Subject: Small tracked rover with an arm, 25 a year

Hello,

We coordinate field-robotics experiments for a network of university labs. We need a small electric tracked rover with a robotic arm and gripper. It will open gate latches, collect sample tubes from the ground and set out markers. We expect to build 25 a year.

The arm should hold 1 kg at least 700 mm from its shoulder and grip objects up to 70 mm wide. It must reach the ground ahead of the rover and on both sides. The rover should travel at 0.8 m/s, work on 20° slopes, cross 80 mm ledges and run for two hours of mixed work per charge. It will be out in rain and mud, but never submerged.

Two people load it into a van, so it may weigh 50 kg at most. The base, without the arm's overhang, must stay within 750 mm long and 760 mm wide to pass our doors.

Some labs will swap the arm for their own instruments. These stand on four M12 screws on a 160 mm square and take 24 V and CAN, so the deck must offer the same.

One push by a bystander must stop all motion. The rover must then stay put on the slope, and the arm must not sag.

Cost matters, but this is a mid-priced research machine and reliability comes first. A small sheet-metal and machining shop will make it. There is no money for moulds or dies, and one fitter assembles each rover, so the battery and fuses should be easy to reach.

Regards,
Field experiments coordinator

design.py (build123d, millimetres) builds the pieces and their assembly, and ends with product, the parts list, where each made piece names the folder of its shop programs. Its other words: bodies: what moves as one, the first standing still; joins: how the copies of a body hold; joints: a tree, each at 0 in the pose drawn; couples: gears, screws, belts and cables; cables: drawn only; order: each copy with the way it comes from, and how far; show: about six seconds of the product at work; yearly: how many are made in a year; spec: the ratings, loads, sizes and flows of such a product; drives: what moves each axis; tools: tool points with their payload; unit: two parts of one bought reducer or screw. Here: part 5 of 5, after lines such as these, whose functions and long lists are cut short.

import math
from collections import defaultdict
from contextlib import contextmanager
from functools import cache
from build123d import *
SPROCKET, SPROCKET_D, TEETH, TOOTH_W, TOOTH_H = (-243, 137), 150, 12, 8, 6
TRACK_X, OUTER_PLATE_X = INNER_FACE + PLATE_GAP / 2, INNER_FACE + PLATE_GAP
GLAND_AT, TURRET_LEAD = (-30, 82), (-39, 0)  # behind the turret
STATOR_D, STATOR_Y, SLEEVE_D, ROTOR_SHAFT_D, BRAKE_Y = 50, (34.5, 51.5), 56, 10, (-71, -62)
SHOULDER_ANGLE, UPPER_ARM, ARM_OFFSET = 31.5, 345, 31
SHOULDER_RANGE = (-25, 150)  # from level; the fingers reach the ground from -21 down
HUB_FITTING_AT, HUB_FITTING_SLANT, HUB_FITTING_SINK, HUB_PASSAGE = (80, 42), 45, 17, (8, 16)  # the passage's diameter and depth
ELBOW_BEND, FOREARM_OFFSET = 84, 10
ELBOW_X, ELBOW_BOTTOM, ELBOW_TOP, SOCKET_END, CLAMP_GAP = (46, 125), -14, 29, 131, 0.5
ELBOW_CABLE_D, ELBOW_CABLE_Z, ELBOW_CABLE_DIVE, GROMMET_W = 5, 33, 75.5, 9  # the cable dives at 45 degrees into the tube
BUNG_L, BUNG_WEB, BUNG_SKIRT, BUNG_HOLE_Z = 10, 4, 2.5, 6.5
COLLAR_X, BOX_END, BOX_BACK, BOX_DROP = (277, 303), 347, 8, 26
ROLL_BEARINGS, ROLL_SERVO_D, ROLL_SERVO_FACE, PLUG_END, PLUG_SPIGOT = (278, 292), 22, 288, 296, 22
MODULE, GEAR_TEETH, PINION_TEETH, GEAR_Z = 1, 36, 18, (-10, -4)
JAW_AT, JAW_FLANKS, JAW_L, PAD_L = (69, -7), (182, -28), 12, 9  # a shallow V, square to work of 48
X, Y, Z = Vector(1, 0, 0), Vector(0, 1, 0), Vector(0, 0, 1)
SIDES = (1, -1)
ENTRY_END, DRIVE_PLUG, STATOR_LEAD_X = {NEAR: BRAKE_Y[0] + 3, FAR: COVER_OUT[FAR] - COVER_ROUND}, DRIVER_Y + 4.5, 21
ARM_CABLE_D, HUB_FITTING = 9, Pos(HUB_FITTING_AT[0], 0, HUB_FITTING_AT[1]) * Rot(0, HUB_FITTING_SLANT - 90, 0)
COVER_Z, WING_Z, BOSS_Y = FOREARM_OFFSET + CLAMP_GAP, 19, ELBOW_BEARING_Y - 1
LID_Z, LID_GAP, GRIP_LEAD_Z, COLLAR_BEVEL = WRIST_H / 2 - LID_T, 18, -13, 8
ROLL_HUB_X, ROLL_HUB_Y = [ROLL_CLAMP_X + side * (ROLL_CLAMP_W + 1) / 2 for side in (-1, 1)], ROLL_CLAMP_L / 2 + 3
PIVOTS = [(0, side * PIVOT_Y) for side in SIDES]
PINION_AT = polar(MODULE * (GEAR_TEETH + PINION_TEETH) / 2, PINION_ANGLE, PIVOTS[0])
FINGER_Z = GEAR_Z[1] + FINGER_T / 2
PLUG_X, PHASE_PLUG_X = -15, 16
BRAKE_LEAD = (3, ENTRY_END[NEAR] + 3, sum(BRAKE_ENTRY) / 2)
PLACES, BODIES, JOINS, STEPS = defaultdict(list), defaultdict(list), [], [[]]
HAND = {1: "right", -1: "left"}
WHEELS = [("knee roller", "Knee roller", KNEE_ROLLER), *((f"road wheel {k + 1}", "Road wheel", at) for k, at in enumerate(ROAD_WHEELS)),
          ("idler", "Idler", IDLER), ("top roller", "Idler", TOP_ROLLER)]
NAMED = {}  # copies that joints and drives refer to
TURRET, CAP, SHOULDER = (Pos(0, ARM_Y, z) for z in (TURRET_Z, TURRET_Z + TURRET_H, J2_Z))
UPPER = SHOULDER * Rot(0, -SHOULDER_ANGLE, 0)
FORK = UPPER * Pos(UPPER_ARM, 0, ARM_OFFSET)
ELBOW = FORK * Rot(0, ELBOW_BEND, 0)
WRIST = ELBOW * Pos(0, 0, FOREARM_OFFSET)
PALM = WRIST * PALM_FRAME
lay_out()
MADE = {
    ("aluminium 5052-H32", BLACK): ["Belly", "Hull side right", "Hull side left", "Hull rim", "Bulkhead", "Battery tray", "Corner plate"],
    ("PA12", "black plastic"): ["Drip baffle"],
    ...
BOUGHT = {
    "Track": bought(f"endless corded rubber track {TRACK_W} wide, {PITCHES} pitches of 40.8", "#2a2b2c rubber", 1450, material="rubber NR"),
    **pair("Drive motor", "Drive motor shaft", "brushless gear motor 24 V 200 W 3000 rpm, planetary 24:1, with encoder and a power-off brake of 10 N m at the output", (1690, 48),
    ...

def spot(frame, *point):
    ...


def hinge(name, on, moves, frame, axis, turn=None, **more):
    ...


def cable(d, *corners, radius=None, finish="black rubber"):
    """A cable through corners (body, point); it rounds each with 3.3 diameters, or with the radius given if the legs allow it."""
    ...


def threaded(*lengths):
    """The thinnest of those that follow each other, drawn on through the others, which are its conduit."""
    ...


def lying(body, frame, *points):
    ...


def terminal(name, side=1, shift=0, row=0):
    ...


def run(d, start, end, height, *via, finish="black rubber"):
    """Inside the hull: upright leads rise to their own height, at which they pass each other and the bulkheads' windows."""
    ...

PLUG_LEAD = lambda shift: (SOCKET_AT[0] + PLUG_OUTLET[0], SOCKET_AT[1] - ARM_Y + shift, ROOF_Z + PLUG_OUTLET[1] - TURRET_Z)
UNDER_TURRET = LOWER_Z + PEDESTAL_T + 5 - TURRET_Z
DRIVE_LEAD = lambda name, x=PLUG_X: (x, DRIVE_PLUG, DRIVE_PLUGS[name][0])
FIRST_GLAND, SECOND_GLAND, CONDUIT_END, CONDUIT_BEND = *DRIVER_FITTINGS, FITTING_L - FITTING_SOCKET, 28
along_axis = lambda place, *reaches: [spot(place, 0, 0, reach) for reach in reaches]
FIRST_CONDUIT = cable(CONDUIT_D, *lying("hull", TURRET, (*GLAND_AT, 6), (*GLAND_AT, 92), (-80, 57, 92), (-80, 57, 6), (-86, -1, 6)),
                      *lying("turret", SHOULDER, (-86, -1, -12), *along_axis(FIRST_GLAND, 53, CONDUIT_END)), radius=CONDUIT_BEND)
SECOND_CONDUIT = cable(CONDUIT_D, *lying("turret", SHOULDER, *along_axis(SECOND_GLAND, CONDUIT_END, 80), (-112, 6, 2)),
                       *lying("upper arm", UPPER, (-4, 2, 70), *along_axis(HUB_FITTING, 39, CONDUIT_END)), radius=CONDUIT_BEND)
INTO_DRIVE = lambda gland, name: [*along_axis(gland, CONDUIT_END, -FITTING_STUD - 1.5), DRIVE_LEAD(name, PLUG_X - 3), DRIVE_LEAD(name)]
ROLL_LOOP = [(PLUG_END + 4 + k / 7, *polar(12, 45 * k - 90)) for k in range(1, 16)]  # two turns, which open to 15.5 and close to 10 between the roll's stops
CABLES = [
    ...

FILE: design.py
    *(run(8, terminal("Motor controller", side, -side), [(side * 40, SPROCKET[0], SPROCKET[1] + 25)], 205) for side in SIDES),
    cable(4, *lying("hull", TURRET, PLUG_LEAD(-3), (-92, PLUG_LEAD(-3)[1], UNDER_TURRET + 4), (*TURRET_LEAD, UNDER_TURRET), (*TURRET_LEAD, 12), (-34, 0, 26))),
    FIRST_CONDUIT,
    threaded(cable(5, *lying("hull", TURRET, PLUG_LEAD(3), (-75, PLUG_LEAD(3)[1], UNDER_TURRET + 4), (*GLAND_AT, UNDER_TURRET - 1), (*GLAND_AT, 6))), FIRST_CONDUIT,
             cable(5, *lying("turret", SHOULDER, *INTO_DRIVE(FIRST_GLAND, "supply")))),
    *(cable(1.5, *lying("turret", SHOULDER, (STATOR_LEAD_X, STATOR_Y[1], z), (STATOR_LEAD_X, DRIVE_PLUG + 1, z), (PHASE_PLUG_X, DRIVE_PLUG + 1, z))) for z in (-2, 0, 2)),
    cable(3, *lying("turret", SHOULDER, DRIVE_LEAD("brake"), DRIVE_LEAD("brake", -52), (-52, 40, -4), (-50, 24, -42), (-48, -32, -42), (-48, *BRAKE_LEAD[1:]), (-19.6, *BRAKE_LEAD[1:]))),
    cable(1.6, *lying("turret", SHOULDER, (-3.5, 22.8, -25.5), (-42, 22.8, -25.5), (-42, 50, -2.3), DRIVE_LEAD("encoder", -42), DRIVE_LEAD("encoder"))),
    SECOND_CONDUIT,
    threaded(cable(4.5, *lying("turret", SHOULDER, *INTO_DRIVE(SECOND_GLAND, "elbow")[::-1])), SECOND_CONDUIT,
             cable(4.5, *lying("upper arm", UPPER, *along_axis(HUB_FITTING, CONDUIT_END, (ARM_OFFSET - HUB_FITTING_AT[1]) / math.sin(math.radians(HUB_FITTING_SLANT))),
                               (UPPER_ARM - 29, 0, ARM_OFFSET)),
                   *lying("upper arm", FORK, (-28, -3, 29), (6, -22, 27)),  # a wide turn beside the fork, which closes as the elbow bends
                   *lying("forearm", ELBOW, (0, -22, 26), (24, -22, 19), (34, -12, 15)))),
    cable(1.6, *lying("forearm", ELBOW, (3.5, BOSS_Y - 1.2, 16), (30, BOSS_Y - 1.2, 16), (30, 12, 16))),
    cable(ELBOW_CABLE_D, *lying("forearm", ELBOW, (33, 0, 25), (41, 0, ELBOW_CABLE_Z), (ELBOW_CABLE_DIVE, 0, ELBOW_CABLE_Z)),
          *lying("forearm", WRIST, (ELBOW_CABLE_DIVE + ELBOW_CABLE_Z - FOREARM_OFFSET - BUNG_HOLE_Z, 0, BUNG_HOLE_Z), (SOCKET_END, 0, BUNG_HOLE_Z), (180, 0, 0), (ROLL_SERVO_FACE - 66, 0, 0))),
    cable(0.8, *lying("forearm", WRIST, (ROLL_SERVO_FACE - 66, 0, -6), (ROLL_SERVO_FACE - 72, 0, -6), (ROLL_SERVO_FACE - 72, 0, -13.1), (PLUG_END + 4, 0, -13.1), *ROLL_LOOP[:7]),
          *lying("wrist", WRIST, *ROLL_LOOP[7:], (COLLAR_X[1] - 0.7, 0, GRIP_LEAD_Z), (ROLL_HUB_X[1] + 3, 0, GRIP_LEAD_Z), (ROLL_HUB_X[1] + 3, 0, -4)),
          *lying("wrist", PALM, (-34, 0, 12)), radius=12),
]

GRIP_RANGE = [-3.5, 26.5]  # from the tips' pads pressed together to 80 between them
product = {
    "name": "Tracked rover with manipulator arm",
    "yearly": 25,
    "pieces": {**{name: {"folder": name.lower().replace(" ", "_"), "material": material, "finish": finish} for (material, finish), names in MADE.items() for name in names}, **BOUGHT},
    "bodies": dict(BODIES),
    "joins": JOINS,
    "joints": [
        *(hinge(f"{HAND[side]} track", "hull", f"{HAND[side]} sprocket", Pos(side * TRACK_X, *SPROCKET), X) for side in SIDES),
        *(hinge(f"{HAND[side]} {name}", "hull", f"{HAND[side]} {name}", Pos(side * TRACK_X, *at), X) for side in SIDES for name, _, at in WHEELS),
        hinge("slew", "hull", "turret", CAP, Z, [-170, 170]),
        hinge("shoulder", "turret", "upper arm", SHOULDER, -Y, [angle - SHOULDER_ANGLE for angle in SHOULDER_RANGE]),
        hinge("shoulder rotor", "turret", "rotor", SHOULDER, -Y),
        hinge("elbow", "upper arm", "forearm", ELBOW, Y, [-ELBOW_BEND, 140 - ELBOW_BEND]),  # with the shoulder low, the controller keeps the hand off the shell
        hinge("wrist roll", "forearm", "wrist", WRIST * Pos(COLLAR_X[1], 0, 0), X, [-150, 150]),
        hinge("grip", "wrist", "right finger", PALM * Pos(PIVOTS[0]), Z, GRIP_RANGE),
        hinge("left finger", "wrist", "left finger", PALM * Pos(PIVOTS[1]), Z, [-GRIP_RANGE[1], -GRIP_RANGE[0]]),
        hinge("grip pinion", "wrist", "pinion", PALM * Pos(PINION_AT), Z),
    ],
    "couples": [
        *({"follows": f"{hand} {name}", "drive": f"{hand} track", "between": [NAMED[hand, name], NAMED[hand, "sprocket"]], "belt": NAMED[hand, "track"]}
          for hand in HAND.values() for name, *_ in WHEELS),
        {"follows": "shoulder rotor", "drive": "shoulder", "ratio": -100, "between": ["Wave generator-1", "Reducer output-1"], "unit": True},
        {"follows": "left finger", "drive": "grip", "ratio": -1, "between": ["Finger gear-2", "Finger gear-1"]},
        {"follows": "grip pinion", "drive": "grip", "ratio": -GEAR_TEETH / PINION_TEETH, "between": ["Pinion-1", "Finger gear-1"]},
    ],
    "drives": [
        *({"joint": f"{hand} track", "by": NAMED[hand, "motor"], "rated": 10, "peak": 20, "speed": 750, "brake": True} for hand in HAND.values()),
        {"joint": "slew", "by": NAMED["slew"], "rated": 8, "peak": 16, "speed": 45, "brake": True},
        {"joint": "shoulder", "by": ["Shoulder stator-1", "Shoulder rotor-1"], "rated": 25, "peak": 37, "speed": 30, "brake": True},
        {"joint": "elbow", "by": NAMED["elbow"], "rated": 11, "peak": 18, "speed": 45, "brake": True},  # it has no brake: its worm locks itself
        {"joint": "wrist roll", "by": NAMED["roll"], "rated": 2, "peak": 3, "speed": 90},
        {"joint": "grip", "by": NAMED["grip"], "rated": 4.5, "peak": 4.5, "speed": 20},  # 32 N at each jaw
    ],
    "tools": [{"on": "Palm-1", "at": spot(PALM, JAW_AT[0], 0, FINGER_Z), "payload_kg": 1}],
    "cables": CABLES,
    "order": STEPS[0],
    "show": [
        {"move": {"right track": 360, "left track": 360, "shoulder": 35, "elbow": -25}, "seconds": 1.5},
        {"move": {"slew": -90, "grip": 25, "wrist roll": 90}, "seconds": 1.3},
        {"move": {"shoulder": -54, "elbow": -32, "wrist roll": 0}, "seconds": 1.4},
        {"move": {"grip": 8}, "seconds": 0.5},
        {"move": {"shoulder": 45, "elbow": 10}, "seconds": 1.2},
        {"move": {"slew": 0, "shoulder": 0, "elbow": 0, "right track": 0, "left track": 720}, "seconds": 1.2},
    ],
    # It is rated for slopes of 20 degrees: with 1 kg held out ahead it tips over the knee rollers at 34, and at 43 or more with the arm abeam or astern.
    "spec": {
        "grams": 41000, "volts": 25.6,
        "loads": [{"joint": "shoulder", "newton_metres": 25}, {"joint": "elbow", "newton_metres": 11}, {"on": "Palm-1", "newtons": 10, "way": [0, 0, -1]}],
    },
}
